Subject: Robot arm for loaf packing

We run packing lines inside bakeries. We own the machines and pay for every repair. Lifting loaves into racks is our last hand job, so we need a six-axis collaborative robot arm with its pedestal and a soft gripper, 3,000 a year.

The arm carries 5 kg at its tool flange, gripper included, reaches 850 mm and turns each joint at 180°/s. It returns to a point within 0.2 mm and swings a full turn each way at its base. The round loaves are about 220 mm across, 95 mm high and 400 g. A rack shelf covers their middle, 150 mm above them. With the gripper on, the last joint still needs 170° in all.

It works two shifts beside staff without a fence (ISO/TS 15066), in flour dust (IP54). If power fails at rest, the tool may sink 50 mm at most, and a fitter must be able to free a joint by hand. One fitter should swap a joint on site within an hour. The bare arm stays under 21 kg.

The arm's mounting face stands 800 mm above the floor. Four M12 anchors on a 210 mm square are centred 225 mm behind its first axis, because a conveyor frame 600 mm high runs below and ends 80 mm behind that axis. The foot must also fit our old stands: four M8 on a 132 mm circle, two 8 mm dowels 120 mm apart. Other tools need ISO 9409-1-50-4-M6 and 24 V at 0.5 A.

The floor duct, central between the anchors, brings 48 V DC limited to 12 A, an RS-485 bus, and an 8 mm air hose that our valve switches between 0.7 bar and vacuum.

We aim at €9,000 factory cost complete. The maker is a light-metal machine builder. No single tool may cost over €40,000, and assembly is by fitters at benches.

---

**What the stretched arm asks of each joint**

Links of 425 and 392.25 mm put the tool axis 912 mm out when the last wrist step of 94.65 mm points outward. With the arm's own masses estimated, the shoulder carries 0.99 × 0.21 + 3.7 × 0.425 + 1.11 × 0.58 + 2.44 × 0.82 + 1.41 × 0.91 + 5 × 0.91 = 10.3 kg m, or 101 N m. The elbow carries about 42 N m. Wrist 1 carries (1.41 + 5) × 9.81 × 0.095 = 6 N m.

**Two sizes of joint, three of each**

Motors in the base with belts would lighten the arm, but a worn joint would then mean stripping it. I put motor, gear, brake and drive board into one closed module per joint, which a fitter can swap.

One size everywhere would be cheapest to tool. But three large modules in place of small ones add 3 × (3.7 − 1.22) = 7.4 kg, and the arm passes 21 kg. A small module at the elbow fails too: 42 N m exceeds its 28 N m peak. So base, shoulder and elbow get a 116 mm module, and the wrists a 75 mm one. That makes 9,000 of each a year.

**Gears without backlash**

At 918 mm from the first axis, a planetary gear with 3 arc minutes of play moves the tool by 0.8 mm. A strain wave gear has next to none. I buy hollow units with their own crossed-roller bearing, sizes 25 and 14. Driven out through the ring gear they give 101:1, so 180°/s asks 3,030 rpm.

| | Large | Small |
|---|---|---|
| Rated (the gear's limit for mean torque) / peak at the joint | 108 / 150 N m | 11 / 28 N m |
| Motor torque at peak, gear at 70% | 2.1 N m | 0.4 N m |
| Motor's own peak | 3.6 N m | 0.9 N m |

Lifting 101 N m asks 101 / (101 × 0.7) = 1.43 N m, which is all that the large motor gives without end. Standing still it needs less, because the gear's friction helps to hold.

**Holding the arm when power fails**

A friction brake holds at any angle, but its coil must overcome the whole braking spring. I use a sprung pin that catches a three-armed star on the motor shaft; its coil holds it free with 2 W. The star turns at most 120° before it is caught, which is 1.2° at the joint. With the tool pointing down, shoulder, elbow and wrist 1 together let the load sink 0.0207 × (1.04 + 0.61 + 0.22) m = 39 mm.

A rigid stop at full speed would hit the gear hard, so the star slips between two bronze washers. With 340 N and a friction of 0.15, it holds 2 × 0.15 × 340 × 0.0173 = 1.76 N m, or 178 N m at the joint. I count on 170. Pressing the solenoid's rod under the cap frees the joint.

**Castings, tubes and the tool limit**

The housings are A380, gravity die cast with 3 mm walls, 1° to 1.5° of draft and at least 0.8 mm of stock on machined faces. Pressure die casting would be quicker, but I expect a die with slides for this shape to pass €40,000. The elbow piece is A356, cast round a sand core because its hollow bends.

The links themselves are 6061 tube and need no tool. The upper one is 86 mm across with a 78 mm bore, turned with its flanges in one piece. The forearm is drawn tube, 75 by 71 mm, bonded at both ends. At the elbow's 150 N m peak it sees 150,000 / 8,150 = 18 MPa. The caps are injection moulded in PP.

**Keeping flour out**

A lip seal runs between output flange and motor shaft. At the turning seam a slit PTFE ring slides on the flange, and a rubber band shuts it and presses it down. Foam under the cap is squeezed from 4 to 2.7 mm.

**Swapping a joint**

The coupling screws stand in their threads with captive washers. The mating part has keyholes: it passes over the heads, twists 12° or 15°, and a thin spanner tightens them through the seam. Ten M4 of class A2-80 at 3 N m give about 3,750 N each, so they hold 10 × 3,750 × 0.15 × 0.05 = 281 N m, enough for the 150 N m peak. When the pin catches, up to 280 N m can pass the clutch, which leaves no reserve, so a higher preload or the alignment screw's share must be worked out before release. The upper tube's ends take ordinary screws from outside.

**Leads inside, hose outside**

Slip rings wear and cost money in every joint. A power pair and a bus pair instead run through the hollow shafts, with slack coiled round every axis but the elbow's, and a grommet, gland or tie at each end.

The small shafts have an 8 mm bore, so an 8 mm hose must go outside. A full turn winds π × 83 = 261 mm of it round a wrist. One loop for all three wrists would hang far out, so clips on every link from the upper arm to the last joint give each axis its own: 450 mm at the elbow, then 370, 385 and 290 mm. For base and shoulder the hose pays out from springy turns inside the column.

**A gripper beside the wrist**

Suction leaks on a floury crust, and hard jaws mark it. Four silicone bellows fingers curl at 0.7 bar and open under vacuum.

Hung under the flange, the gripper would leave the wrist standing over the loaf's middle: its cap is 137 mm above the tool face, and the loaf would lie at least 28 mm below that face. That makes 165 mm under a shelf at 150. So a welded Z of 5 mm 5052 plate sets the hub 125 mm to the side. It rises past the wrist, which keeps the hub near flange height and leaves 44 mm over it for the air fitting. The price is turning room: the last joint is released from −115° to +75°.

**The pedestal**

The frame below forces the arm forward of its column, so the column's lid runs on as a 10 mm shelf with a gusset. A moment of 150 N m tilts a 780 mm column of 150 × 150 × 4 mm by 150,000 × 780 / (193,000 × 8.1 million) = 0.075 mrad, or 0.09 mm at a tool 1.14 m from the column. Shelf, floor plate and anchors add to that, by an amount still to be worked out. A 100 mm tube would give about 0.3 mm, more than the whole tolerance. It is 304 steel, sawn, laser cut and TIG welded.

**Order of assembly**

Each module is built and run in at the bench. The arm then goes together from the base out: base, shoulder, upper tube, elbow, forearm, wrists, tool flange. Grommets and caps follow, then gripper, clips and hose.

**Check against the brief**

- 5 kg: to be tested with the load's centre at the flange. Lifting it at full stretch leaves the shoulder motor no reserve, on estimated masses, so its heat must be measured. At the gripper's centre, with the tool pointing down, 5 kg asks 12.1 N m of wrist 1, over its rated 11, so the limit there is 4.5 kg with the gripper. The loaf and gripper, about 1.7 kg, ask 5 N m.
- 850 mm reach: met, 918 mm to the tool axis with the tool pointing down.
- 180°/s: not shown at rated torque, where the large motor's 450 W / 1.43 N m give 3,005 rpm of the 3,030 asked; its maker must confirm the speed at 48 V. Missed at peak torque. 150 N m at that speed asks 673 W, or 14 A, so the 12 A supply slows the arm; full speed there needs a supply of more than 14 A. Beside staff, the monitored tool speed keeps the stretched arm below 180°/s.
- 0.2 mm: to be tested.
- Full turn at the base: not shown for the leads, which twist in 322 mm or more between their grips; missed for the hose in daily work. Near its ends the hose bends to an estimated 12 mm radius, so daily work should stay within half a turn. The life of hose and leads over two shifts is to be tested. Before release, a guide round the base joint must keep the hose above its permitted bend radius over the full turn; the hose may stand out further there. The model doesn't have this guide: its radius, the length of hose that it takes up and its room under the turning shoulder module have still to be worked out.
- Two shifts: the gears' life isn't shown; it has to be worked out from the packing cycle's mean torque and speed.
- Loaf grip: to be tested.
- Shelf at 150 mm: met for the bracket, 88 mm above the loaf. The wrist, 86 mm beside the loaf's middle, rises to 149 mm, so the buyer must say how far the shelf reaches. The hose loop is to be tested.
- 170° at the last joint: met, 190°.
- ISO/TS 15066 and IP54: to be tested. There are no torque sensors; contact is judged from motor current, which gear friction blurs. The control therefore holds the tool's speed, and the current that each motor takes beyond its load, to monitored limits, which are set before release from measured contact forces, clamping included. With the arm stretched, 180°/s would carry the tool at 0.918 × 3.14 = 2.9 m/s, so this costs cycle time; whether that will do is to be asked of the buyer.
- 50 mm sink: met by geometry, 39 mm; the pin's delay is to be tested. Oil on the washers could lower the slip torque to about 115 N m, so they are fitted degreased.
- Freeing by hand: met, after the cap's screws are out. The arm must be propped first, or it drops.
- Joint swap in an hour: to be tested. A new wrist 2 or 3 also needs its hose clips bonded on.
- Under 21 kg: met, 18.4 kg estimated.
- Height, anchors, frame, old stands, tool face: met. The floor plate ends 95 mm behind the axis, and the gusset stays 700 mm up.
- 24 V at the tool: met, 0.6 A.
- 48 V, bus and air: met.
- €9,000: not costed. Two module sizes, pin brakes, plain tubes and the lack of torque sensors serve it. Gravity dies serve the €40,000 tool limit, also not costed. Both need quotes before release.

design.py (build123d, millimetres) builds the pieces and their assembly, and ends with product, the parts list, where each made piece names the folder of its shop programs. Its other words: bodies: what moves as one, the first standing still; joins: how the copies of a body hold; joints: a tree, each at 0 in the pose drawn; stops: copies that meet at the end of a range; couples: gears, screws, belts and cables; springs: their two ends; order: each copy with the way it comes from, and how far; show: about six seconds of the product at work; stands: false if it is held, hung or bolted down; mounted: what a wall, door or bench holds; limbs: a latch, tab or flap that bends as part of its piece; yearly: how many are made in a year; spec: the ratings, loads, sizes and flows of such a product; drives: what moves each axis; tools: tool points with their payload; harnesses: wires and cables with their ends, holds and runs, cut to length. Part 1 of 3:

FILE: design.py
"""Six-axis collaborative arm, 5 kg payload and 850 reach, with a four-finger soft gripper."""

import math
from functools import cache

from build123d import *


# Axes
SHOULDER_HEIGHT, UPPER_ARM, FOREARM = 89.2, 425, 392.25
WRIST_SIDE, WRIST_STEP, TOOL_STEP = 109.15, 94.65, 82.3
AXIS_RANGE, AXIS_SPEED, GEAR_RATIO = 360, 180, 101
GEAR_EFFICIENCY, TORQUE_CONSTANT = 0.7, 0.105  # the gear's at its worst; N m per ampere of crest current, for both motors
WRIST_3_LIMITS = (-115, 75)  # all that the gripper's bracket leaves of the bare module's range

# Pose
LEAN, RISE = 25, 19  # upper arm from upright, forearm from level
CABLE_BEARING, GRIPPER_BEARING = 70, 160  # seen from above

# Common to both sizes of joint module
LEAD_IN, EDGE = 0.5, 0.3
PILOT_PLAY, COUPLING_PLAY, BOND_GAP, TUBE_GAP, CAM_PLAY, PIN_FIT = 0.04, 0.1, 0.06, 0.3, 0.03, 0.02  # on the diameter
RACE_PLAY, RACE_PRESS = 0.02, 0.01  # ball bearings: outer rings slide into their seats, inner rings are pressed
PILOT_LENGTH, PILOT_DEPTH, ALIGN_DEPTH = 5, 6, 3
WALL, STOCK, DRAFT, CAST_ROUND = 3, 0.8, 1.5, 1.5  # castings
PORT_INSET = 0.25  # of a housing's side port behind its barrel, on the radius
SLANT, SEAM, RING_FOOT, RING_WALL, BAND_WALL = 23, 6.5, 1, 1.2, 1.25
RING_SLIT, RING_SCARF, BAND_STRETCH = 0.4, 45, 0.8
CAP_WALL, CAP_RIM, CAP_RIM_HEIGHT, CAP_RIM_ROUND, CAP_WELL, CAP_GAP = 2, 1.3, 3.6, 1, 7, 0.8
GASKET, GASKET_SQUEEZED, GASKET_INSET, BAND_SQUEEZE = 4, 2.7, 0.3, 0.6
SHIELD, SHIELD_SPIGOT, SHIELD_LIP, WAVE_GAP = 8, 2, 1.2, 0.6
PLATE_GAP, PLATE, PLATE_BOSS, PLATE_BOSS_D, PLATE_PIN, PAD, BOARD = 15, 3, 0.4, 7, (3, 24), 0.5, 1.6
GROMMET_LIP, GROMMET_HEAD, GROMMET_WEB, GROMMET_FLAT, BUS_BORE = 1, 2, 0.6, 0.8, 1.4
PEG_HOLE, PEG_PITCH, PEG_REACH = 1.7, 2.5, 3.6  # for the two pegs of a Nano-Fit socket
STAR, STAR_ARMS, STAR_ROUND, STAR_LIFT, LINING, HUB, HUB_GAP, RING_HEIGHT = 1, 3, 0.5, 2.5, 0.6, 4, 0.8, 3
PIN_D, PIN_COLLAR_D, PIN_COLLAR, PIN_FILLET, PIN_STROKE, PIN_TOP, PIN_GAP = 4, 8.5, 2, 0.6, 2, 25, 0.5
SPRING_D, SPRING_WIRE, SPRING_LENGTH, SPRING_FREE, SPRING_COILS = 6, 0.4, 3.5, 7.5, 4
SEAL_TAPER, SEAL_RELIEF = 25, 1  # the shaft's lead-in for the lip seal, ISO 6194-1, and the room for it under the seal
HEAD_DEPTH, HEAD_WIDTH, HEAD_EARS, HEAD_GAP, HEAD_SCREWS = 7, 13, 5, 0.4, 8  # encoder read heads
HEAD_HEIGHTS = {"motor": 9.5, "output": 5}
NOSE_D, NOSE_PITCH, PLUNGER_D, PLUNGER_ROD, PLUNGER = 8, 0.75, 6, 3, (2, 9)  # solenoid
DRIVE_FLAT, RACE_THREAD, SHIELD_THREAD, STANDOFF_THREAD, STANDOFF_STUD, POST_STUD = 4, 8.5, 7, 7, 6, 10

# ISO metric coarse threads
PITCH = {2: 0.4, 2.5: 0.45, 3: 0.5, 4: 0.7, 5: 0.8, 6: 1, 8: 1.25}
CLEARANCE = {2: 2.4, 2.5: 2.9, 3: 3.4, 4: 4.5, 5: 5.5, 6: 6.6, 8: 9}


class Module:
    """Sizes of a joint module. Its origin is where the joint axis (Z, cap up, output down) meets the axis of the side port (X)."""

    def __init__(self, **sizes):
        self.__dict__.update(sizes)
        self.r = self.d / 2
        self.mouth = SEAM - self.out  # open end of the housing
        self.gear_top = self.gear_z + self.gear_length
        self.front_bearing = self.gear_top + 1.5
        self.bearing_top = self.front_bearing + self.bearing[2]
        self.race_seat = self.bearing[1] + RACE_PLAY
        self.tube_seat = self.tube_d - 0.6
        self.stator_z = self.gear_top + self.mid_wall + 1
        self.stack = (self.stator_z + self.winding, self.stator_z + self.stator_length - self.winding)
        self.shield_z = self.stator_z + self.stator_length + 1
        self.shield_seat = self.shield_z + SHIELD_SPIGOT
        self.shield_top = self.shield_z + SHIELD
        self.star_z = self.shield_top + STAR_LIFT
        self.wave_z = self.shield_top - SHIELD_LIP - WAVE_GAP
        self.rear_bearing = self.wave_z - self.bearing[2]
        self.motor_hub_z = self.star_z + STAR + LINING + self.spring_fitted
        self.plate_z = self.shield_top + PLATE_GAP
        self.output_hub_z = self.plate_z - HUB_GAP - HUB
        self.tube_bearing_z = self.plate_z + PLATE - self.tube_bearing[2]
        self.board_z = self.plate_z + PLATE + PLATE_BOSS
        self.board_top = self.board_z + BOARD
        self.pin_r = self.star_r + PIN_GAP + PIN_D / 2
        self.seal_z = self.gear_z - self.seal[1]
        self.relief_z = self.seal_z - SEAL_RELIEF
        self.peak_amps = self.peak / (GEAR_RATIO * GEAR_EFFICIENCY * TORQUE_CONSTANT)  # crest: 20.2 in a large motor, 3.8 in a small one
        self.rated_amps = self.peak_amps * self.rated / self.peak / math.sqrt(2)  # rms


LARGE = Module(
    name="Large", d=116, out=65, port=70, cut_height=35, blend=11,
    cap_top=62, cap_tilt=9, cap_top_d=112, cap_shift=1.5, cap_crown=13,
    cap_pads=((180, 22, 35, 0.4),),  # label pad on the deep side: angle, width, height, relief
    post_r=48.5, posts={45: 20, 135: 10, 225: 10, 315: 20},  # cap screws: angle and length of the post
    screw=4, coupling_d=100, coupling_angles=(30, 60, 90, 120, 150), coupling_length=12, rim=2, align_length=16,
    twist=12, pilot_d=90, flange=3, flange_web=9,
    gear_size=25, gear_d=110, ring_d=85, spline_d=62, race_d=88, gear_z=-57, gear_length=34, ring_width=10, outer_width=19, brim=3,
    outer_screws=(12, 102, 30), inner_screws=(16, 77, 25),  # count, circle, length
    gear_bore=29, shaft_bore=24, tube_d=23, tube_bore=20, seal=(38, 4), seal_track=28, seal_nose=25.5, tube_press=0.06, hub_press=0.045,
    bearing=(35, 47, 7), bearing_name="6807", tube_bearing=(25, 32, 4), tube_bearing_name="6705", wave_newtons=80,
    mid_wall=5, rib_top=-9, stator_d=85, stator_bore=59, stator_length=26, winding=4.5, rotor_seat=38, shaft_collar=42,
    shield_d=105, shield_screw_r=49, shield_screws=(60, 120, 240, 300), port_end=5, wire_flat=46,
    spring_d=43, spring_bore=32.4, spring_strip=0.7, spring_free=1.6, spring_fitted=1, lining_d=37,  # 340 N on dry bronze, friction 0.15 to 0.25: the star slips at 170 to 280 N m at the joint
    star_r=32.5, star_seat=32, star_root=21.5, star_tip=3.2, star_flank=25,
    key_flats=29.8, hub_seat=29, ring=(42, 48), solenoid=(16, 16), brake_angle=75,
    board_d=105, lead_r=38, lead_angle=270, lead_slot=13, head_angles={"motor": 160, "output": 110}, notch_r=42, plate_pins=((46, 180), (40, 20)),
    grommet_d=13, grommet_lip=14.6, grommet_x=45.5,
    sockets={"J1": (14, -24, 0, 13.5, 14), "J2": (31, -20, 0, 13.5, 14), "J3": (-24, -16, 180, 15.5, 14), "J9": (27, 20, 180, 11.5, 6)}, nano_fits=("J9",),  # x, y, angle and window for the legs
    rated=108, peak=150, motor="48 V 450 W, 1.43 N m rated, 3.6 N m peak",  # rated: the gear's limit for mean torque; the peak asks 2.1 N m of the motor
    grams={"flexspline": 150, "bearing outer ring": 440, "bearing inner ring": 390, "ring gear": 190, "wave generator": 190, "stator": 350, "rotor": 190, "solenoid": 18, "race": 15, "tube race": 3.5, "ring": 8},
)
SMALL = Module(
    name="Small", d=75, out=49, port=WRIST_STEP - 49, cut_height=23.5, blend=7,
    cap_top=55, cap_tilt=0, cap_top_d=71, cap_shift=0.5, cap_crown=10,
    cap_pads=((180, 7, 47, 0.6), (144, 17, 32, 0.4)),  # a rib down the deep side, and the label pad beside it
    post_r=29, posts={60: 18, 180: 18, 300: 18},
    screw=3, coupling_d=61, coupling_angles=(36, 72, 108, 144), coupling_length=8, rim=1.5, align_length=12,
    twist=15, pilot_d=54, flange=2.2, flange_web=7,
    gear_size=14, gear_d=70, ring_d=50, spline_d=36, race_d=53, gear_z=-44, gear_length=23.5, ring_width=6, outer_width=12, brim=2.5,
    outer_screws=(8, 64, 20), inner_screws=(8, 44, 20),
    gear_bore=14, shaft_bore=10.5, tube_d=10, tube_bore=8, seal=(20, 3), seal_track=13, seal_nose=11, tube_press=0.04, hub_press=0.025,
    bearing=(17, 26, 5), bearing_name="6803", tube_bearing=(12, 18, 4), tube_bearing_name="6701", wave_newtons=35,
    mid_wall=4, rib_top=-10, stator_d=50, stator_bore=31, stator_length=18, winding=4, rotor_seat=20, shaft_collar=23,
    shield_d=66, shield_screw_r=29.5, shield_screws=(45, 135, 225, 315), port_end=3, wire_flat=27,
    spring_d=22, spring_bore=15.3, spring_strip=0.4, spring_free=0.95, spring_fitted=0.55, lining_d=19,  # 130 N on dry bronze: the star slips at 31 to 52 N m at the joint
    star_r=17.5, star_seat=15, star_root=10.5, star_tip=2.2, star_flank=12,
    key_flats=13.2, hub_seat=13, ring=(21, 26), solenoid=(13, 16), brake_angle=138,
    board_d=67, lead_r=22, lead_angle=92, lead_slot=7, head_angles={"motor": 212, "output": 268}, notch_r=27, plate_pins=((28, 240), (23, 25)),
    grommet_d=8, grommet_lip=8.8, grommet_x=28.5,
    sockets={"J1": (10.5, -15.5, 90, 11.5, 6), "J2": (19.5, -15.5, 90, 11.5, 6), "J3": (7, 13.5, 270, 8.5, 4.2)}, nano_fits=("J1", "J2"),
    rated=11, peak=28, motor="48 V 85 W, 0.27 N m rated, 0.9 N m peak",  # rated: the gear's limit for mean torque; the peak asks 0.4 N m of the motor
    grams={"flexspline": 50, "bearing outer ring": 140, "bearing inner ring": 115, "ring gear": 42, "wave generator": 45, "stator": 105, "rotor": 30, "solenoid": 12, "race": 4, "tube race": 1.5, "ring": 3},
)

# Pedestal: a square column, whose lid runs on as a gusseted shelf under the base. Sizes count from the middle of the base's mounting face, X toward the column
SOLE, COLUMN, COLUMN_X, COLUMN_ROUND = 10, 150, 225, 8
GUSSET, GUSSET_NOSE = (160, 90), 6  # reach and height, and its blunt tips
ENTRY_X, ENTRY_Z, ENTRY_D, ENTRY_LIP = 268, -270, 40, 3  # where hose and cable go into the column's side
STAND, COLUMN_WALL = 800, 4  # the mounting face's height over the floor
FLOOR_PLATE, FLOOR_ROUND, FLOOR_EYE, ANCHORS, ANCHOR_HOLE = 260, 20, 100, 210, 14
COLUMN_LENGTH = STAND - 2 * SOLE

# Base plate
BASE_D, BASE_RIM, BASE_CONE, BASE_FLOOR = 149, 9, 16, 5
BASE_HEIGHT = SHOULDER_HEIGHT - LARGE.out
BASE_BOLTS, BASE_BOLT_HOLE, BOLT_FLAT = 132, 8.5, (44, 16)
BASE_PINS, BASE_PIN, BASE_PIN_DEPTH, PIN_SLOT = 120, (8, 16), 7, 2
EARTH_POINT, EARTH_WASHER, EARTH_LUG = (31, -22), 0.5, 0.8
GLAND_X, GLAND_Z, GLAND_NOTCH, GLAND_TOP, GLAND_THREAD, GLAND_PITCH, CABLE_D = 57, 9.5, 30, 18.5, 16, 1.5, 7

# Upper tube, elbow piece and forearm
UPPER_D, UPPER_FLANGE, UPPER_FILLET = 86, 4, 2
UPPER_BORE, FORE_BORE, TUBE_PILOT = 78, 71, 5.7
UPPER_LENGTH = UPPER_ARM - 2 * LARGE.port
UPPER_ALIGN = (-ALIGN_DEPTH, UPPER_LENGTH + ALIGN_DEPTH)  # holes for the alignment screws
ELBOW_PORT = LARGE.port + WRIST_STEP - WRIST_SIDE  # from the forearm's centre line to the coupling face
ELBOW_MOUTH, ELBOW_THROAT, LOCK_EDGE = 63, 6, 2.8
ELBOW_ROWS = [(0, 58, 58), (15, 57.2, 57.4), (30, 54.8, 55.5), (45, 51, 52.3), (60, 46.3, 48), (75, 42, 43.8), (90, 40.5, 40.5)]  # angle round the throat, half depth, half width
ELBOW_WALL, ELBOW_SOCKET, ELBOW_NECK, ELBOW_EYE = 3.5, 22, 15, 68
FORE_D, NECK_GROOVE, NECK_COLLAR, LOCK_SCREW, LOCK_SPOT = 75, 4, 1.5, 3, 4
NECK_D, NECK_BORE, NECK_SPIGOT, NECK_SCREW = 50, 44, 16, 8
NECK_LENGTH = SMALL.flange + NECK_GROOVE + NECK_COLLAR
FORE_START = ELBOW_MOUTH - ELBOW_SOCKET
FORE_LENGTH = FOREARM - SMALL.port - NECK_LENGTH - FORE_START

# Tool flange, ISO 9409-1-50-4-M6
TOOL_LENGTH = TOOL_STEP - SMALL.out
TOOL_BOSS_D, TOOL_BOSS, TOOL_RECESS_D, TOOL_RECESS, TOOL_BOLTS, TOOL_THREAD, TOOL_PIN = 63, 6.5, 31.5, 6.5, 50, 8.5, 6
SOCKET_X, SOCKET_Z, SOCKET_FLAT, SOCKET_ROUND, SOCKET_PITCH = 34.5, -13, 16, 2, 0.5
TOOL_CAVITY, TOOL_RELIEF_D, TOOL_BOARD_D, TOOL_BOARD_R, TOOL_BOARD_SCREWS = 19.5, 37, 52, 22, (0, 90, 270)
TOOL_RELIEF, TOOL_SINK, TOOL_SINK_WIDTH, TOOL_PAD_ANGLE = 3.5, 0.5, 16, 30  # the ledge is sunk between the screws: the board lies on three pads, its vias clear of the metal
TOOL_TIES, TOOL_TIE_SLOT, TOOL_TIE_PITCH = (5, -11.3), (3.5, 1.6), 4.6  # three slots in the board leave a bridge for the tie of each pair of leads
TOOL_NETS = ("ANALOG_0", "ANALOG_1", "IN_1", "IN_0", "TOOL_SUPPLY", "OUT_1", "OUT_0", "GND")  # pins 1 to 8 of the tool connector

# Gripper; heights from the tool face
RISER, BRACKET, BRACKET_WEB, BRACKET_TOP, GRIPPER_OFFSET = 8, 5, 43, 68, 125
TENON, TENON_PLAY = 25, 0.2  # the web's tenons
MOUNT, STEM_D, STEM_THREAD, STEM_SEAM = 8, 15, 18, (1, 0.5, 31)  # the seam: width, depth and height on the stem
SQUARE, SQUARE_DEPTH, SQUARE_PLAY, SQUARE_ROUND = 12, 5, 0.05, 1.5  # the stem's ends, and their pockets in hub and mount disc
HUB_WIDTH, HUB_HEIGHT, HUB_CORNER, ARM_Z = 60, 20, 8, 6
STEM_LENGTH = BRACKET_TOP - MOUNT - ARM_Z - HUB_HEIGHT / 2 + 2 * SQUARE_DEPTH
AIR_D, AIR_OFFSET, INLET_D, INLET_PITCH = 4, 13, 10, 1
ARM_D, SPACERS, ARM_BOLT = 18, (24, 24, 15), 110
ARM_GASKET, ARM_GASKET_SQUEEZED, ARM_PLAY = 2, 1.6, 0.2
SPACER_WALL, SPACER_ROUND, SPACER_VOID = 1.5, 0.6, 10.5  # the profile's two voids, and how far they reach from the bolt toward the air tube
HUB_RECESS, HUB_RECESS_DEPTH = (18, 52), 5  # lightens the hub from below, round its screw's boss
AIR_TUBE_D, AIR_TUBE_BORE, AIR_TUBE_SEAT, AIR_TUBE_NOSE = 8, 6, 6, 10.4
SLEEVE_D, SLEEVE_BORE, SLEEVE_HEAD = 9, 5.2, (12, 1)
ARM_END = HUB_WIDTH / 2 + sum(SPACERS) + ARM_GASKET_SQUEEZED
FINGER_CAP, FINGER_CAP_PLATE, FINGER_CAP_DROP, FINGER_CAP_WALL = (36, 66), 3, 11, 2.5
COLLAR, COLLAR_SCREWS = 7, 56
FINGER_LIP, FINGER_FLANGE_HEIGHT, FINGER_SQUEEZE, FINGER_WALL = 2.5, 4, 0.8, 2
FINGER_SPIGOT, FINGER_SPIGOT_WALL, FINGER_PORT = 5, 1.5, 11
FINGER_R = ARM_END + FINGER_CAP[0] / 2
FINGER_ROOT, FINGER_ROUNDS, FINGER_RIDGE = (22, 40), (4, 11), (7, 3.5)  # thickness and width; radii at the gripping side and the back; what a ridge adds to the back and to each flank
FINGER_FOLD, FINGER_FOLD_INSIDE = (0, 0.62, 1, 0.62), (-0.1, 0.42, 0.9, 0.42)  # share of the ridge at each quarter of a fold
# From the collar to the tip, between the folds: how far the gripping side stands out and how far down, the section's tilt, and its thickness
FINGER_ROWS = [(-11, 0, 0, 22), (-8, 20, -3, 27), (-2, 40, 0, 28), (0, 60, 6, 27), (-8, 80, 17, 27), (-25, 94, 6, 36)]
FINGER_TIP, FINGER_OPEN = 8, 25  # the last fold's height at its back, and how far a vacuum opens the finger
LOAF_TOP, LOAF_CROWN, LOAF_HEIGHT = -12, ((60, 11), (96, 31)), 97  # the crown: radius and drop; lower down the fingers shape it
HUB_TURN, FITTING_TURN, TIE_TURN = 49, 270, 100

# Air hose and supply cable
HOSE_D, TIES = 8, (102, 257, 268)  # cable ties: distance from wrist 1
CLIP_PAD, CLIP_RISE, CLIP_WALL, CLIP_WIDTH, CLIP_PLAY = 18, 3, 1.5, 8, 0.1  # adhesive clips
CABLE_CLIP_AT, CABLE_CLIP_LEAN = (220, -142), 30  # on the column's side
HOSE_CLIP_Z, HOSE_CLIP_TURN, HOSE_CLIP_SKEW = 136, 150, 58  # bonded to the back of the upper tube with toughened acrylic
CLIP_FLARE, CLIP_FLARE_ANGLE = 16, 45  # a clip's trumpet, which keeps the hose from kinking: its radius and angle
# Bonded clips that end the hose's loops: height along the tube or housing, turn round it, and the ring's skew across it
UPPER_CLIP_Z, UPPER_CLIP_TURN, UPPER_CLIP_SKEW = 235, 135, 170  # behind the upper tube, with its trumpet toward the elbow
FORE_CLIP_Z, FORE_CLIP_TURN, FORE_CLIP_SKEW = 35, 265, -150  # under the root of the forearm
WRIST_CLIP_Z, WRIST_CLIP_TURN, WRIST_CLIP_SKEW = (-26, 5), (90, 100), 90  # on top of wrist 2 and behind wrist 3
PORT_CLIP_Z, PORT_CLIP_TURN, PORT_CLIP_SKEW = -15, 280, -45  # on top of wrist 2's side port
PORT_CLIP_SEAT = SMALL.d - 2 * PORT_INSET


def sin(angle):
    return math.sin(math.radians(angle))


def cos(angle):
    return math.cos(math.radians(angle))


def tan(angle):
    return math.tan(math.radians(angle))


def polar(r, angle):
    return r * cos(angle), r * sin(angle)


def bolt_circle(count, d, start=None):
    """Evenly spaced points, half a step off the X axis unless a start is given."""
    return [polar(d / 2, (180 / count if start is None else start) + 360 * k / count) for k in range(count)]


def coupling_angles(m):
    return [side * a for side in (1, -1) for a in m.coupling_angles]


def coupling_points(m):
    return [polar(m.coupling_d / 2, a) for a in coupling_angles(m)]


def post_points(m):
    return [polar(m.post_r, a) for a in m.posts]


def shield_points(m):
    return [polar(m.shield_screw_r, a) for a in m.shield_screws]


def plate_pin_points(m):
    return [polar(*pin) for pin in m.plate_pins]


def head_place(m, kind):
    """Middle of a read head's mounting face, under the plate."""
    return Rot(0, 0, m.head_angles[kind]) * Pos(m.ring[1] / 2 + HEAD_GAP + HEAD_DEPTH / 2, 0, m.plate_z)


def head_points(m, kind):
    return [tuple((head_place(m, kind) * Pos(0.5, side * HEAD_SCREWS / 2)).position)[:2] for side in (1, -1)]


def slant_plane(m):
    """Where the cap meets the housing."""
    return Plane((0, 0, m.cut_height), x_dir=(cos(SLANT), 0, sin(SLANT)), z_dir=(-sin(SLANT), 0, cos(SLANT)))


def port_plane(m):
    return Plane((m.port, 0, 0), x_dir=(0, 0, 1), z_dir=(1, 0, 0))


def level(z, up=1):
    return Plane((0, 0, z), x_dir=(1, 0, 0), z_dir=(0, 0, up))


def coupling_thread(m):
    return m.coupling_length - m.flange + PITCH[m.screw]


def gear_thread(m):
    return m.outer_screws[2] - m.outer_width - m.brim + 1.1


def drill_depth(d, thread, pitch=None):
    return thread + 3 * (pitch or PITCH[d])


def section(rows):
    """Half section of a round piece from rows (diameter, z, edge); a positive edge is a chamfer and a negative one a radius."""
    with BuildSketch() as half:
        Polygon(*[(row[0] / 2, row[1]) for row in rows], align=None)
        for d, z, edge in (row for row in rows if len(row) == 3):
            corner = half.vertices().sort_by_distance((d / 2, z, 0))[0]
            chamfer(corner, edge) if edge > 0 else fillet(corner, -edge)
    return Plane.XZ * half.sketch


def turned(rows):
    with BuildPart() as piece:
        revolve(section(rows), Axis.Z)
    return piece.part


def ring_rows(bore, d, z0, z1):
    return [(bore, z0), (d, z0), (d, z1), (bore, z1)]


def holes(face, points, d, depth):
    """Flat-bottomed holes from a face of the piece being built."""
    with Locations(*[face.location * Pos(*p) for p in points]):
        Cylinder(d / 2, depth, align=(Align.CENTER, Align.CENTER, Align.MAX), mode=Mode.SUBTRACT)


def tapped_holes(face, points, d, thread, pitch=None):
    """Blind threads at their major diameter, with the tap drill running on."""
    holes(face, points, d, thread)
    holes(face, points, d - (pitch or PITCH[d]), drill_depth(d, thread, pitch))


def seat(face, d, depth, lead=LEAD_IN):
    """A bored seat with its lead-in."""
    add(face * turned([(0, 2), (d + 2 * lead, 2), (d + 2 * lead, 0), (d, -lead), (d, -depth), (0, -depth)]), mode=Mode.SUBTRACT)


def align_plane(m, face):
    """Spot face of a coupling's alignment screw."""
    return Plane(face.from_local_coords((m.r - 0.7, 0, -ALIGN_DEPTH)), x_dir=face.z_dir, z_dir=face.x_dir)


def coupling_port(m, face):
    """The female half of a coupling: pilot bore, screw threads and the radial thread of the alignment screw."""
    seat(face, m.pilot_d, PILOT_DEPTH)
    tapped_holes(face, coupling_points(m), m.screw, coupling_thread(m))
    holes(align_plane(m, face).offset(3), [(0, 0)], 6.5, 3)
    holes(align_plane(m, face), [(0, 0)], 3, m.align_length)


# Joint module: made pieces


@cache
def housing_skin(m):
    """Barrel and side port, blended, with stock on the three faces."""
    with BuildPart() as skin:
        Cylinder(m.r, 2 * m.d, rotation=(0, 0, 180))
        with BuildSketch(port_plane(m).offset(-m.port)):
            Circle(m.r - PORT_INSET)
        extrude(amount=m.port + STOCK)
        fillet([e for e in skin.edges() if e.geom_type not in (GeomType.LINE, GeomType.CIRCLE)], m.blend)
        split(bisect_by=slant_plane(m).offset(STOCK), keep=Keep.BOTTOM)
        split(bisect_by=level(m.mouth - STOCK), keep=Keep.TOP)
    return skin.part


def ribbed(outer, inner, ribs):
    """A disc with rounded ribs, each (angle, width), that run in from its rim to the radius inner."""
    with BuildSketch(mode=Mode.PRIVATE) as outline:
        Circle(outer)
        for angle, width in ribs:
            with Locations(Rot(0, 0, angle) * Pos(inner, 0)):
                RectangleRounded(outer, width, CAST_ROUND, align=(Align.MIN, Align.CENTER), mode=Mode.SUBTRACT)
        fillet([v for edge in outline.edges().filter_by(GeomType.LINE) for v in edge.vertices() if math.hypot(v.X, v.Y) > outer - 0.01], CAST_ROUND + 0.5)
    return outline.sketch


@cache
def housing_rooms(m):
    """The cast hollows: gear chamber, motor room with the stator sleeve standing in it, and side port"""
    slope, top = 2 * tan(DRAFT), m.d
    chamber, roof = m.gear_d - 2 * STOCK, m.gear_top - STOCK
    gear_room = turned([(0, -top), (chamber + (m.mouth + top) * slope, -top), (chamber - (roof - m.mouth) * slope, roof, -CAST_ROUND), (0, roof)])

    inside, sleeve, sleeve_top, floor = m.d - 2 * WALL, m.stator_d + 2 * WALL, m.shield_seat + STOCK, m.gear_top + m.mid_wall
    mouth, foot = (inside + (top - m.r) * 2 * tan(1), top), (inside - (m.r - floor) * 2 * tan(1), floor)
    cored, boss, boss_top = m.stator_d - 2.6, m.bearing[1] + 5, m.bearing_top + STOCK
    eye = m.bearing[1] - 3 - 2 * STOCK
    with BuildPart() as motor_room:
        revolve(section([(0, top), mouth, (*foot, -CAST_ROUND), (sleeve + (sleeve_top - floor) * slope, floor, -CAST_ROUND), (sleeve, sleeve_top),
                         (cored + (sleeve_top - floor) * 2 * tan(1), sleeve_top), (cored, floor, -1), (boss + 0.4, floor, -1), (boss, boss_top),
                         (eye, boss_top), (eye - (boss_top - roof) * slope, roof), (0, roof)]), Axis.Z)
        gear_angles = [360 * (k + 0.5) / m.outer_screws[0] for k in range(m.outer_screws[0])]
        for angles, width, height in ((m.shield_screws, 6, sleeve_top), (gear_angles, 2 * m.screw, m.rib_top)):  # ribs that take the screws of shield and gear
            with BuildSketch(level(height)):
                with Locations(*[Rot(0, 0, a) * Pos(sleeve / 2 - 1.5, 0) for a in angles]):
                    Rectangle(m.r - sleeve / 2 + 2, width, align=(Align.MIN, Align.CENTER))
            extrude(amount=floor - height - 1, taper=-DRAFT, mode=Mode.SUBTRACT)

    with BuildPart() as port_room:  # a rib for each screw of the coupling; the pilot bore is cut across their tips
        outline = ribbed(m.r - WALL, m.pilot_d / 2 - STOCK, [(a, 2 * m.screw) for a in (0, *coupling_angles(m))])
        extrude(port_plane(m).offset(STOCK) * outline, amount=m.port + STOCK - m.port_end, dir=(-1, 0, 0), taper=1)
        add(turned([(0, top), mouth, foot, (0, floor)]), mode=Mode.SUBTRACT)
        add(turned([(0, m.rib_top + 4), (m.d, m.rib_top + 1, -CAST_ROUND), (m.d, -top), (0, -top)]), mode=Mode.SUBTRACT)
    return gear_room, motor_room.part, port_room.part


@cache
def make_housing(m):
    with BuildPart() as housing:
        add(housing_skin(m))
        split(bisect_by=slant_plane(m), keep=Keep.BOTTOM)
        split(bisect_by=port_plane(m), keep=Keep.BOTTOM)
        split(bisect_by=level(m.mouth), keep=Keep.TOP)
        for room in housing_rooms(m):
            add(room, mode=Mode.SUBTRACT)
        seat(level(m.mouth, -1), m.gear_d + PILOT_PLAY, m.gear_top - m.mouth)
        tapped_holes(level(m.gear_top, -1), bolt_circle(*m.outer_screws[:2]), m.screw, gear_thread(m))
        holes(level(m.shield_seat + 2), [(0, 0)], m.shield_d + 0.6, 2)
        seat(level(m.shield_seat), m.stator_d, m.shield_seat - m.stack[0])
        holes(level(m.bearing_top + 2), [(0, 0)], m.bearing[1] + 7, 2)
        seat(level(m.bearing_top), m.race_seat, m.bearing[2], EDGE)
        holes(level(m.front_bearing), [(0, 0)], m.bearing[1] - 3, 2)
        tapped_holes(level(m.shield_seat), shield_points(m), 3, SHIELD_THREAD)
        coupling_port(m, port_plane(m))
    return housing.part


def cap_dome(m, inset):
    """The cap's crowned body, inset from its outer face."""
    top = Plane((m.cap_shift, 0, m.cap_top), x_dir=(cos(m.cap_tilt), 0, sin(m.cap_tilt)), z_dir=(-sin(m.cap_tilt), 0, cos(m.cap_tilt)))
    with BuildPart() as dome:
        with BuildSketch():
            Circle(m.r + 1 - inset)
        with BuildSketch(top.offset(-inset)):
            Circle(m.cap_top_d / 2 - inset)
        loft()
        fillet(dome.faces().sort_by(Axis.Z)[-1].edges(), m.cap_crown - inset)
    return dome.part


def cap_seats(m):
    """Places of the cap screws, X pointing outward."""
    return [Rot(0, 0, a) * Pos(m.post_r, 0, m.board_top + length + CAP_WALL) for a, length in m.posts.items()]


def cap_well(width, drop, taper):
    """A screw well that opens outward through the crown."""
    with BuildPart() as well:
        with BuildSketch(level(-drop)):
            SlotCenterPoint((8, 0), (0, 0), width)
        extrude(amount=16, taper=-taper)
    return well.part


@cache
def cap_outside(m):
    rim = slant_plane(m).offset(CAP_GAP)
    with BuildPart() as cap:
        Cone(m.r + CAP_RIM + 0.5, m.r + CAP_RIM + 0.5 - m.d * tan(0.8), m.d, align=(Align.CENTER, Align.CENTER, Align.MIN))
        split(bisect_by=rim.offset(CAP_RIM_HEIGHT), keep=Keep.BOTTOM)
        fillet(cap.faces().sort_by(Axis.Z)[-1].edges(), CAP_RIM_ROUND)
        add(cap_dome(m, 0))
        for angle, width, height, proud in m.cap_pads:
            with BuildSketch(level(1), mode=Mode.PRIVATE) as strip:
                with Locations(Rot(0, 0, angle) * Pos(m.r, 0)):
                    Rectangle(16, width + 1)
            add(extrude(strip.sketch, amount=height, taper=1, mode=Mode.PRIVATE) & cap_dome(m, -proud))
        for place in cap_seats(m):
            add(place * cap_well(CAP_WELL, 0, 3), mode=Mode.SUBTRACT)
        split(bisect_by=rim, keep=Keep.TOP)
    return cap.part


@cache
def cap_inside(m):
    with BuildPart() as room:
        Cylinder(m.r - GASKET_INSET + 0.1, m.d, align=(Align.CENTER, Align.CENTER, Align.MIN))  # rebate for the gasket
        split(bisect_by=slant_plane(m).offset(GASKET_SQUEEZED), keep=Keep.BOTTOM)
        add(cap_dome(m, CAP_WALL))
        for place in cap_seats(m):
            add(place * cap_well(CAP_WELL + 3, CAP_WALL, 2), mode=Mode.SUBTRACT)
        with Locations(*cap_seats(m)):
            Cylinder(CLEARANCE[3] / 2, CAP_WALL, align=(Align.CENTER, Align.CENTER, Align.MAX))
    return room.part


@cache
def make_cap(m):
    with BuildPart() as cap:
        add(cap_outside(m))
        add(cap_inside(m), mode=Mode.SUBTRACT)
    return cap.part


@cache
def make_cap_gasket(m):
    """Closed-cell foam, squeezed by a third; drawn at its free thickness, in the middle of its gap."""
    outer = m.r - GASKET_INSET
    with BuildPart() as gasket:
        with BuildSketch():
            with Locations((GASKET_SQUEEZED * tan(SLANT) / 2, 0)):
                Ellipse(outer / cos(SLANT), outer)
                Ellipse((outer - WALL) / cos(SLANT), outer - WALL, mode=Mode.SUBTRACT)
        extrude(amount=GASKET)
    return gasket.part


def ring_bore(m):
    return m.d - 2 - 2 * RING_WALL


def slide_ring_rows(m):
    height = SEAM - m.rim - 0.3
    return [(ring_bore(m), 0), (m.d, 0), (m.d, RING_FOOT), (m.d - 2, RING_FOOT), (m.d - 2, height), (ring_bore(m), height)]


@cache
def make_slide_ring(m):
    """Covers the coupling screws, and slides on the output flange. It opens at a slanting slit, which lies under the band"""
    with BuildPart() as ring:
        revolve(section(slide_ring_rows(m)), Axis.Z)
        with Locations(Pos(m.r, 0, SEAM / 4) * Rot(-RING_SCARF, 0, 0)):
            Box(8, 4 * SEAM, RING_SLIT, mode=Mode.SUBTRACT)
    return ring.part


def band_width(m):
    return SEAM - m.rim - RING_FOOT + BAND_SQUEEZE


@cache
def make_band(m):
    """Stretched on, it shuts the slide ring; squeezed between housing and ring, it presses the ring on the flange. Drawn as moulded."""
    bore = m.d - 2 - BAND_STRETCH
    d = bore + 2 * BAND_WALL
    return turned([(bore, 0), (d, 0, -EDGE), (d, band_width(m), -EDGE), (bore, band_width(m))])


def keyhole_d(m):
    return WASHER[m.screw][0] + 0.5


def keyholes(m, z):
    """Slots for the coupling screws, each with an eye that passes head and washer, and the pilot's notch for the alignment screw."""
    r = m.coupling_d / 2
    with BuildSketch(level(z - PILOT_LENGTH), mode=Mode.PRIVATE) as slots:
        with Locations(*[Rot(0, 0, a) for a in coupling_angles(m)]):
            SlotArc(Edge.make_circle(r, start_angle=0, end_angle=m.twist), CLEARANCE[m.screw])
            with Locations(polar(r, m.twist)):
                Circle(keyhole_d(m) / 2)
    extrude(slots.sketch, amount=PILOT_LENGTH + m.flange, dir=(0, 0, 1), mode=Mode.SUBTRACT)
    with Locations((m.pilot_d / 2 - 2, 0, z - PILOT_LENGTH)):
        Box(10, 3.1, PILOT_LENGTH - 1, align=(Align.CENTER, Align.CENTER, Align.MIN), mode=Mode.SUBTRACT)


def flange_recess_d(m):
    return m.inner_screws[1] + CAP_HEAD[m.screw][0] + 0.8


def output_flange_rows(m):
    face, pilot, step, web = -m.out, m.pilot_d - COUPLING_PLAY, ring_bore(m) - 0.2, m.gear_z - m.flange_web
    return [(m.tube_d, web, EDGE), (flange_recess_d(m), web), (flange_recess_d(m), face - PILOT_LENGTH), (pilot, face - PILOT_LENGTH, LEAD_IN), (pilot, face),
            (m.d, face, EDGE), (m.d, face + m.rim), (step, face + m.rim), (step, face + m.flange), (m.ring_d + 2.4, face + m.flange), (m.ring_d + 2.4, m.gear_z + 1.5),
            (m.ring_d + PILOT_PLAY, m.gear_z + 1.5, EDGE), (m.ring_d + PILOT_PLAY, m.gear_z), (m.seal[0], m.gear_z, EDGE), (m.seal[0], m.seal_z),
            (m.seal_track + 2, m.seal_z), (m.seal_track + 2, m.relief_z), (m.tube_d, m.relief_z)]


@cache
def make_output_flange(m):
    with BuildPart() as flange:
        revolve(section(output_flange_rows(m)), Axis.Z)
        holes(level(m.gear_z), bolt_circle(*m.inner_screws[:2]), CLEARANCE[m.screw], m.flange_web)
        keyholes(m, -m.out)
    return flange.part


def output_tube_rows(m):
    web, seat_top, top = m.gear_z - m.flange_web, m.relief_z, m.output_hub_z + HUB
    return [(m.tube_bore, web - 1, -0.9), (m.tube_d + 2, web - 1), (m.tube_d + 2, web), (m.tube_d + m.tube_press, web), (m.tube_d + m.tube_press, seat_top),
            (m.tube_d - 0.2, seat_top + 1), (m.tube_d - 0.2, m.output_hub_z), (m.tube_seat, m.output_hub_z), (m.tube_seat, top, 0.2), (m.tube_bore, top, EDGE)]


@cache
def make_output_tube(m):
    """Shields the wires from the motor shaft and turns the output encoder"""
    return turned(output_tube_rows(m))


def motor_shaft_rows(m):
    nose, cam_top, journal, top = m.relief_z + 0.5, m.gear_z + m.ring_width + 3, m.bearing[0] + RACE_PRESS, m.motor_hub_z + HUB
    cam_seat, clutch, taper = m.gear_bore - CAM_PLAY, m.star_z - LINING, (m.seal_track - m.seal_nose) / 2 / tan(SEAL_TAPER)
    return [(m.shaft_bore, nose), (m.seal_nose, nose), (m.seal_track, nose + taper), (m.seal_track, m.gear_z),
            (cam_seat, m.gear_z + 1), (cam_seat, cam_top), (journal, cam_top, LEAD_IN), (journal, m.bearing_top),
            (journal + 2.5, m.bearing_top), (journal + 2.5, m.bearing_top + 0.8), (m.shaft_collar, m.bearing_top + 0.8), (m.shaft_collar, m.stack[0]),
            (m.rotor_seat - BOND_GAP, m.stack[0]), (m.rotor_seat - BOND_GAP, m.rear_bearing, EDGE), (journal, m.rear_bearing), (journal, clutch, EDGE),
            (m.star_seat - 0.1, clutch), (m.star_seat - 0.1, m.motor_hub_z, EDGE), (m.hub_seat + m.hub_press, m.motor_hub_z), (m.hub_seat + m.hub_press, top, EDGE), (m.shaft_bore, top)]


def drive_flat(m):
    """Distance from the axis of the flat that drives the wave generator."""
    return m.bearing[0] / 2 - 0.9


@cache
def make_motor_shaft(m):
    """The wave generator slides on, is turned until it drops over its flat, and is bonded."""
    with BuildPart() as shaft:
        revolve(section(motor_shaft_rows(m)), Axis.Z)
        with Locations((drive_flat(m), 0, m.gear_z + m.ring_width + 3)):
            Box(4, m.d, DRIVE_FLAT, align=(Align.MIN, Align.CENTER, Align.MIN), mode=Mode.SUBTRACT)
        with BuildSketch(level(m.star_z - LINING)):
            with PolarLocations(m.key_flats / 2, 2):
                Rectangle(4, m.d, align=(Align.MIN, Align.CENTER))
        extrude(amount=PLATE_GAP, mode=Mode.SUBTRACT)
    return shaft.part


def shield_rows(m):
    spigot, lip = m.stator_d - PILOT_PLAY, m.shield_top - SHIELD_LIP
    return [(m.race_seat, m.shield_z, EDGE), (spigot, m.shield_z, LEAD_IN), (spigot, m.shield_seat), (m.shield_d, m.shield_seat),
            (m.shield_d, m.shield_top, EDGE), (m.bearing[1] - 3, m.shield_top), (m.bearing[1] - 3, lip), (m.race_seat, lip)]


def notches(m, slots):
    """Round-ended slots from the rim inward: (angle, radius of the end's centre, width)."""
    with BuildSketch(mode=Mode.PRIVATE) as sketch:
        for angle, r, width in slots:
            SlotCenterPoint(polar(r + m.r, angle), polar(r, angle), width)
    return sketch.sketch


def motor_lead_slot(m):
    return m.lead_angle, m.lead_r, m.lead_slot


@cache
def make_shield(m):
    """Closes the motor; carries its rear bearing, the brake pin and the plate"""
    with BuildPart() as shield:
        revolve(section(shield_rows(m)), Axis.Z)
        split(bisect_by=Plane.YZ.offset(m.wire_flat), keep=Keep.BOTTOM)
        extrude(level(m.shield_z) * notches(m, [motor_lead_slot(m)]), amount=SHIELD, dir=(0, 0, 1), mode=Mode.SUBTRACT)
        top = level(m.shield_top)
        holes(top, shield_points(m), CLEARANCE[3], SHIELD)
        holes(top, post_points(m), 3, SHIELD)
        holes(top, plate_pin_points(m), PLATE_PIN[0] - PIN_FIT, SHIELD)
        holes(top, [polar(m.pin_r, m.brake_angle)], PIN_D, SHIELD)
        holes(top, [polar(m.pin_r, m.brake_angle)], SPRING_D + 0.4, SPRING_LENGTH)
    return shield.part


def star_outline(m):
    """Slim arms, whose hollow flanks run out into the hub."""
    pitch, corner_r, flank_r, apart = 360 / STAR_ARMS, m.star_r - STAR_ROUND, m.star_root + m.star_flank, m.star_flank + STAR_ROUND
    tip = math.degrees(math.asin((m.star_tip / 2 - STAR_ROUND) / corner_r))
    foot = tip + math.degrees(math.acos((flank_r ** 2 + corner_r ** 2 - apart ** 2) / (2 * flank_r * corner_r)))
    with BuildSketch() as star:
        with BuildLine():
            for arm in (pitch * (k + 0.5) for k in range(STAR_ARMS)):
                CenterArc((0, 0), m.star_r, arm - tip, 2 * tip)
                CenterArc((0, 0), m.star_root, arm + foot, pitch - 2 * foot)
                for side in (1, -1):
                    corner, flank = Vector(polar(corner_r, arm + side * tip)), Vector(polar(flank_r, arm + side * foot))
                    touch = corner + (flank - corner) * STAR_ROUND / apart
                    RadiusArc(polar(m.star_r, arm + side * tip), touch, -side * STAR_ROUND)
                    RadiusArc(touch, polar(m.star_root, arm + side * foot), side * m.star_flank)
        make_face()
        Circle(m.star_seat / 2 + 0.05, mode=Mode.SUBTRACT)
    return star.sketch


@cache
def make_brake_star(m):
    """Stops on the brake pin, and slips between the two friction washers. It is light, so that arm and pin take its blow at full speed without a set"""
    with BuildPart() as star:
        extrude(star_outline(m), amount=STAR)
    return star.part


def lining_outline(m):
    with BuildSketch(mode=Mode.PRIVATE) as bore:
        Circle(m.star_seat / 2 + 0.05)
        Rectangle(m.key_flats + 0.2, m.d, mode=Mode.INTERSECT)
    with BuildSketch() as lining:
        Circle(m.lining_d / 2)
        add(bore.sketch, mode=Mode.SUBTRACT)
    return lining.sketch


@cache
def make_friction_washer(m):
    """Bronze, keyed to the shaft: the clutch slips only on the star's faces. Washers and star are degreased and run dry"""
    with BuildPart() as washer:
        extrude(lining_outline(m), amount=LINING)
    return washer.part


BRAKE_PIN_ROWS = [(0, -SHIELD - 0.5), (PIN_D - 0.1, -SHIELD - 0.5, EDGE), (PIN_D - 0.1, 0, -PIN_FILLET), (PIN_COLLAR_D, 0), (PIN_COLLAR_D, PIN_COLLAR, EDGE),
                  (PIN_D, PIN_COLLAR, -PIN_FILLET), (PIN_D, PIN_TOP, EDGE), (0, PIN_TOP)]


@cache
def make_brake_pin():
    return turned(BRAKE_PIN_ROWS)


@cache
def make_brake_spring():
    return turned(ring_rows(SPRING_D - 2 * SPRING_WIRE, SPRING_D, 0, SPRING_LENGTH))


def encoder_hub_rows(m, kind):
    """The output hub has a neck for the bearing that steadies it in the plate, and a rounded mouth for the wires"""
    bore, seat_d = m.hub_seat if kind == "motor" else m.tube_seat + PILOT_PLAY, m.ring[0] - BOND_GAP
    foot = [(bore, 0, 0.2), (m.ring[0] + 2, 0), (m.ring[0] + 2, HUB - RING_HEIGHT), (seat_d, HUB - RING_HEIGHT)]
    if kind == "motor":
        return [*foot, (seat_d, HUB, EDGE), (bore, HUB)]
    neck, low = m.tube_bearing[0] + RACE_PRESS, m.tube_bearing_z - m.output_hub_z
    high = low + m.tube_bearing[2]
    return [*foot, (seat_d, low - 0.5, EDGE), (neck + 1.6, low - 0.5), (neck + 1.6, low), (neck, low), (neck, high, EDGE), (m.tube_d, high, -0.6), (m.tube_d, HUB), (bore, HUB)]


@cache
def make_encoder_hub(m, kind):
    return turned(encoder_hub_rows(m, kind))


def deck_outline(m, centre_hole, solenoid_hole, port_slot, windows=()):
    """Outline that plate, pad and board share: notches for wires, holes for wires and solenoid, and windows for the sockets' legs"""
    with BuildSketch() as deck:
        Circle(m.board_d / 2)
        add(notches(m, [motor_lead_slot(m), (0, m.grommet_x, port_slot), *((a, m.notch_r, 7) for a in m.head_angles.values())]), mode=Mode.SUBTRACT)
        Circle(centre_hole / 2, mode=Mode.SUBTRACT)
        with Locations(polar(m.pin_r, m.brake_angle)):
            Circle(solenoid_hole / 2, mode=Mode.SUBTRACT)
        for x, y, angle, length, width in windows:
            with Locations((x, y)):
                RectangleRounded(length, width, 2, rotation=angle, mode=Mode.SUBTRACT)
    return deck.sketch


def plate_outline(m, centre_hole, solenoid_hole):
    return deck_outline(m, centre_hole, solenoid_hole, m.grommet_lip + 2, m.sockets.values())

@cache
def make_plate(m):
    """Dowelled to the shield. Carries solenoid, read heads and the output tube's bearing, and cools the board, which is clamped on its bosses"""
    seat_d, top = m.tube_bearing[1] + RACE_PLAY, level(PLATE + PLATE_BOSS)
    with BuildPart() as plate:
        extrude(plate_outline(m, seat_d, NOSE_D), amount=PLATE)
        with BuildSketch(level(PLATE)):
            with Locations(*post_points(m)):
                Circle(PLATE_BOSS_D / 2)
        extrude(amount=PLATE_BOSS)
        holes(top, post_points(m), CLEARANCE[3], PLATE + PLATE_BOSS)
        holes(level(PLATE), plate_pin_points(m), PLATE_PIN[0] + PIN_FIT, PLATE)
        for kind in HEAD_HEIGHTS:
            holes(level(PLATE), head_points(m, kind), 2, PLATE)
    return plate.part


@cache
def make_thermal_pad(m):
    """Squeezed by a fifth, to the height of the plate's bosses."""
    with BuildPart() as pad:
        extrude(plate_outline(m, m.tube_bearing[1] + 1, m.solenoid[0] + 1) - notches(m, [(a, m.post_r, PLATE_BOSS_D + 1) for a in m.posts]), amount=PAD)
    return pad.part


def grommet_waist(m):
    """Two flats keep a grommet from turning with its wires."""
    with BuildSketch() as waist:
        Circle(m.grommet_d / 2)
        Rectangle(m.grommet_d - GROMMET_FLAT, m.grommet_d, mode=Mode.INTERSECT)
    return waist.sketch


@cache
def make_drive_board(m):
    """One grommet sits over the hollow shaft, and one over the way to the side port."""
    with BuildPart() as board:
        with BuildSketch():
            add(deck_outline(m, 0.6 * m.grommet_d, m.solenoid[0] + 1, 0.6 * m.grommet_d))
            with Locations((0, 0), (m.grommet_x, 0)):
                add(grommet_waist(m), mode=Mode.SUBTRACT)
            for x, y, angle, *_ in map(m.sockets.get, m.nano_fits):
                with Locations(Pos(x, y) * Rot(0, 0, angle) * Pos(PEG_REACH, 0)), GridLocations(0, PEG_PITCH, 1, 2):
                    Circle(PEG_HOLE / 2, mode=Mode.SUBTRACT)
        extrude(amount=BOARD)
        holes(level(BOARD), post_points(m), CLEARANCE[3], BOARD)
    return board.part


# Base, links and tool flange

BASE_ROWS = [(0, 0), (BASE_D, 0, LEAD_IN), (BASE_D, BASE_RIM), (LARGE.d, BASE_CONE), (LARGE.d, BASE_HEIGHT, EDGE), (LARGE.pilot_d, BASE_HEIGHT, LEAD_IN), (LARGE.pilot_d, BASE_FLOOR), (0, BASE_FLOOR)]
BASE_PORT = Plane((0, 0, BASE_HEIGHT), x_dir=(-1, 0, 0), z_dir=(0, 0, 1))
GLAND_FACE = Plane((GLAND_X, 0, GLAND_Z), x_dir=(0, 1, 0), z_dir=(1, 0, 0))
BOLT_SEAT = BASE_RIM + 0.5


ENTRY_FACE = Plane((ENTRY_X, -COLUMN / 2, ENTRY_Z), x_dir=(1, 0, 0), z_dir=(0, -1, 0))
ANCHOR_POINTS = bolt_circle(4, ANCHORS * math.sqrt(2))


def sole_outline():
    with BuildSketch() as outline:
        SlotCenterPoint((COLUMN_X / 2, 0), (0, 0), COLUMN)
        with Locations((COLUMN_X, 0)):
            RectangleRounded(COLUMN, COLUMN, COLUMN_ROUND)
        Rectangle(COLUMN_X, COLUMN, align=(Align.MIN, Align.CENTER))
    return outline.sketch


def make_sole_plate():
    """Shelf and lid of the column in one."""
    with BuildPart() as sole:
        extrude(sole_outline(), amount=SOLE)
        chamfer(sole.edges().filter_by(Plane.XY), LEAD_IN)
        holes(level(SOLE), bolt_circle(4, BASE_BOLTS), 8, SOLE)
        holes(level(SOLE), bolt_circle(2, BASE_PINS), BASE_PIN[0] - PIN_FIT, SOLE)
    return sole.part


def make_column():
    with BuildPart() as column:
        with BuildSketch(level(-SOLE)):
            with Locations((COLUMN_X, 0)):
                RectangleRounded(COLUMN, COLUMN, COLUMN_ROUND)
                RectangleRounded(COLUMN - 2 * COLUMN_WALL, COLUMN - 2 * COLUMN_WALL, COLUMN_ROUND - COLUMN_WALL, mode=Mode.SUBTRACT)
        extrude(amount=-COLUMN_LENGTH)
        holes(ENTRY_FACE, [(0, 0)], ENTRY_D, COLUMN_WALL)
    return column.part


def make_gusset():
    """Its origin lies in the corner between shelf and column, which is cut away to clear their weld."""
    reach, height = GUSSET
    with BuildPart() as gusset:
        with BuildSketch():
            Polygon((0, GUSSET_NOSE), (GUSSET_NOSE, 0), (reach, 0), (reach, GUSSET_NOSE), (GUSSET_NOSE, height), (0, height), align=None)
        extrude(amount=SOLE)
    return gusset.part


def make_floor_plate():
    """Takes four M12 anchors. Hose and cable come up from the floor duct through its eye"""
    with BuildPart() as plate:
        with BuildSketch():
            RectangleRounded(FLOOR_PLATE, FLOOR_PLATE, FLOOR_ROUND)
        extrude(amount=SOLE)
        holes(level(SOLE), [(0, 0)], FLOOR_EYE, SOLE)
        holes(level(SOLE), ANCHOR_POINTS, ANCHOR_HOLE, SOLE)
    return plate.part


def make_base_plate():
    """One dowel stands in a reamed hole and the other in a slot, which takes up the scatter of their distance."""
    pin_hole, pin_slot = bolt_circle(2, BASE_PINS)
    with BuildPart() as base:
        revolve(section(BASE_ROWS), Axis.Z)
        with BuildSketch(level(BOLT_SEAT)):
            with PolarLocations(BASE_BOLTS / 2 + 0.5, 4, start_angle=45):
                SlotOverall(*BOLT_FLAT, rotation=90)
        extrude(amount=BASE_CONE, mode=Mode.SUBTRACT)
        with BuildSketch():
            with Locations((GLAND_X, 0)):
                RectangleRounded(GLAND_NOTCH, GLAND_NOTCH, 5, align=(Align.MIN, Align.CENTER))
        extrude(amount=GLAND_TOP, mode=Mode.SUBTRACT)
        holes(level(BOLT_SEAT), bolt_circle(4, BASE_BOLTS), BASE_BOLT_HOLE, BOLT_SEAT)
        with BuildSketch():
            with Locations(pin_hole):
                Circle((BASE_PIN[0] + PILOT_PLAY) / 2)
            with Locations(pin_slot):
                SlotCenterToCenter(PIN_SLOT, BASE_PIN[0] + PILOT_PLAY, rotation=90)
        extrude(amount=BASE_PIN_DEPTH, mode=Mode.SUBTRACT)
        holes(level(BASE_FLOOR), [EARTH_POINT], 4, BASE_FLOOR)
        tapped_holes(GLAND_FACE, [(0, 0)], 12, GLAND_THREAD, GLAND_PITCH)
        coupling_port(LARGE, BASE_PORT)
    return base.part


def upper_tube_rows():
    pilot = LARGE.pilot_d - COUPLING_PLAY
    end = [(UPPER_BORE, -TUBE_PILOT), (pilot, -TUBE_PILOT, EDGE), (pilot, 0), (LARGE.d, 0, EDGE), (LARGE.d, UPPER_FLANGE, LEAD_IN), (UPPER_D, UPPER_FLANGE, -UPPER_FILLET)]
    return end + [(row[0], UPPER_LENGTH - row[1], *row[2:]) for row in reversed(end)]


def make_upper_tube():
    with BuildPart() as tube:
        revolve(section(upper_tube_rows()), Axis.Z)
        for face in (level(0, -1), level(UPPER_LENGTH)):
            holes(face, coupling_points(LARGE), CLEARANCE[4], UPPER_FLANGE)
        for z in UPPER_ALIGN:
            holes(radial(LARGE.pilot_d / 2, z), [(0, 0)], 3.1, 10)
    return tube.part


ELBOW_FACE = level(-ELBOW_PORT, -1)
ELBOW_END = Plane((ELBOW_MOUTH, 0, 0), x_dir=(0, 0, -1), z_dir=(1, 0, 0))


@cache
def elbow_body(inset):
    """The bend from the elbow's coupling (down) to the forearm (along X), with stock on both faces."""
    throat = Vector(LARGE.r + ELBOW_THROAT, 0, -ELBOW_ROWS[-1][1] - ELBOW_THROAT)
    with BuildPart() as bend:
        for angle, depth, width in ELBOW_ROWS:
            centre = throat + Vector(-cos(angle), 0, sin(angle)) * (ELBOW_THROAT + depth)
            with BuildSketch(Plane(centre, x_dir=(0, 1, 0), z_dir=(sin(angle), 0, cos(angle)))):
                with BuildLine():
                    for side in (1, -1):
                        arc = [(side * (width - inset) * cos(k), side * (depth - inset) * sin(k)) for k in range(0, 181, 15)]
                        Spline(*arc, tangents=((0, side), (0, -side)))
                make_face()
        loft()
        extrude(bend.faces().sort_by(Axis.Z)[0], amount=ELBOW_PORT + throat.Z + 1)
    return bend.part


@cache
def elbow_room():
    """The cored hollow, which narrows for the coupling's threads and for the tube's socket"""
    with BuildPart() as room:
        add(elbow_body(ELBOW_WALL))
        split(bisect_by=ELBOW_FACE.offset(-ELBOW_NECK), keep=Keep.BOTTOM)
        split(bisect_by=ELBOW_END.offset(-ELBOW_SOCKET - 3), keep=Keep.BOTTOM)
        with Locations(ELBOW_FACE):
            Cylinder(LARGE.pilot_d / 2 - 1.5, 2 * ELBOW_NECK + 1)
        with Locations(ELBOW_END):
            Cylinder(ELBOW_EYE / 2, 2 * ELBOW_SOCKET + 8)
    return room.part


def make_elbow_piece():
    with BuildPart() as elbow:
        add(elbow_body(0))
        split(bisect_by=ELBOW_FACE, keep=Keep.BOTTOM)
        split(bisect_by=ELBOW_END, keep=Keep.BOTTOM)
        add(elbow_room(), mode=Mode.SUBTRACT)
        seat(ELBOW_END, FORE_D + TUBE_GAP, ELBOW_SOCKET)
        coupling_port(LARGE, ELBOW_FACE)
        holes(ELBOW_LOCK.offset(LOCK_SPOT), [(0, 0)], LOCK_SPOT, LOCK_SPOT)
        holes(ELBOW_LOCK, [(0, 0)], LOCK_SCREW, 5)
    return elbow.part


FOREARM_ROWS = [(FORE_BORE, 0), (FORE_D, 0, LEAD_IN), (FORE_D, FORE_LENGTH), (FORE_BORE, FORE_LENGTH, EDGE)]
ELBOW_LOCK = Plane((ELBOW_MOUTH - LOCK_EDGE, 0, -FORE_D / 2 - 3.3), x_dir=(1, 0, 0), z_dir=(0, 0, -1))  # the lock screw's spot face
LOCK_HEIGHTS, LOCK_RADII = (ELBOW_SOCKET - LOCK_EDGE, FORE_LENGTH - NECK_SCREW), (FORE_D / 2 + 3, FORE_D / 2)


def radial(r, z):
    return Plane((r, 0, z), x_dir=(0, 0, 1), z_dir=(math.copysign(1, r), 0, 0))


def make_forearm_tube():
    """Bonded at both ends; a set screw clocks each bond."""
    with BuildPart() as tube:
        revolve(section(FOREARM_ROWS), Axis.Z)
        for z in LOCK_HEIGHTS:
            holes(radial(FORE_D / 2, z), [(0, 0)], LOCK_SCREW + 0.1, 4)
    return tube.part


def forearm_flange_rows():
    m, pilot, spigot, groove = SMALL, SMALL.pilot_d - COUPLING_PLAY, FORE_BORE - TUBE_GAP, SMALL.flange + NECK_GROOVE
    top = NECK_LENGTH + NECK_SPIGOT
    return [(NECK_BORE, -PILOT_LENGTH), (pilot, -PILOT_LENGTH, LEAD_IN), (pilot, 0), (m.d, 0, EDGE), (m.d, m.flange - 0.5), (m.d - 2, m.flange - 0.5), (m.d - 2, m.flange),
            (NECK_D, m.flange), (NECK_D, groove - 1), (m.d - 2, groove - 1), (m.d - 2, groove - 0.5), (m.d, groove - 0.5), (m.d, NECK_LENGTH),
            (spigot, NECK_LENGTH), (spigot, top, LEAD_IN), (FORE_BORE - 8, top), (FORE_BORE - 8, NECK_LENGTH + 1), (NECK_BORE, NECK_LENGTH + 1)]


def make_forearm_flange():
    """The forearm's keyhole flange; the screw heads lie in its groove, under a band."""
    with BuildPart() as flange:
        revolve(section(forearm_flange_rows()), Axis.Z)
        keyholes(SMALL, 0)
        holes(radial(-FORE_D / 2, NECK_LENGTH + NECK_SCREW), [(0, 0)], LOCK_SCREW, 8)
    return flange.part


TOOL_ROWS = [(0, TOOL_RECESS - TOOL_LENGTH), (TOOL_RECESS_D, TOOL_RECESS - TOOL_LENGTH), (TOOL_RECESS_D, -TOOL_LENGTH, LEAD_IN), (TOOL_BOSS_D, -TOOL_LENGTH, LEAD_IN),
             (TOOL_BOSS_D, TOOL_BOSS - TOOL_LENGTH), (SMALL.d, TOOL_BOSS - TOOL_LENGTH, 1.5), (SMALL.d, 0, EDGE), (SMALL.pilot_d, 0, LEAD_IN),
             (SMALL.pilot_d, -TOOL_CAVITY), (TOOL_RELIEF_D, -TOOL_CAVITY), (TOOL_RELIEF_D, -TOOL_CAVITY - TOOL_RELIEF), (0, -TOOL_CAVITY - TOOL_RELIEF)]
TOOL_FACE = level(-TOOL_LENGTH, -1)
SOCKET_FACE = radial(-SOCKET_X, SOCKET_Z)
TOOL_BOARD_POINTS = [polar(TOOL_BOARD_R, a) for a in TOOL_BOARD_SCREWS]
TOOL_SINK_ARCS = [(a + TOOL_PAD_ANGLE, b - TOOL_PAD_ANGLE) for a, b in zip(TOOL_BOARD_SCREWS, (*TOOL_BOARD_SCREWS[1:], 360))]
TOOL_PIN_POINT = (-TOOL_BOLTS / 2, 0)


def make_tool_flange():
    with BuildPart() as flange:
        revolve(section(TOOL_ROWS), Axis.Z)
        with BuildSketch(Plane.XZ):
            with Locations((-SOCKET_X, SOCKET_Z)):
                RectangleRounded(10, SOCKET_FLAT, SOCKET_ROUND, align=(Align.MAX, Align.CENTER))
        extrude(amount=SMALL.r, both=True, mode=Mode.SUBTRACT)
        holes(SOCKET_FACE, [(0, 0)], 8, 10)
        tapped_holes(TOOL_FACE, bolt_circle(4, TOOL_BOLTS), 6, TOOL_THREAD)
        for p in (TOOL_PIN_POINT, *bolt_circle(4, TOOL_BOLTS)):
            seat(Plane(TOOL_FACE.location * Pos(*p)), TOOL_PIN, TOOL_RECESS)
        with BuildSketch(level(-TOOL_CAVITY)):
            for first, last in TOOL_SINK_ARCS:
                with BuildLine(mode=Mode.PRIVATE) as middle:
                    CenterArc((0, 0), TOOL_RELIEF_D / 2, first, last - first)
                SlotArc(middle.wire(), TOOL_SINK_WIDTH)
        extrude(amount=-TOOL_SINK, mode=Mode.SUBTRACT)
        tapped_holes(level(-TOOL_CAVITY), TOOL_BOARD_POINTS, 2.5, 5.2)
        coupling_port(SMALL, Plane.XY)
    return flange.part
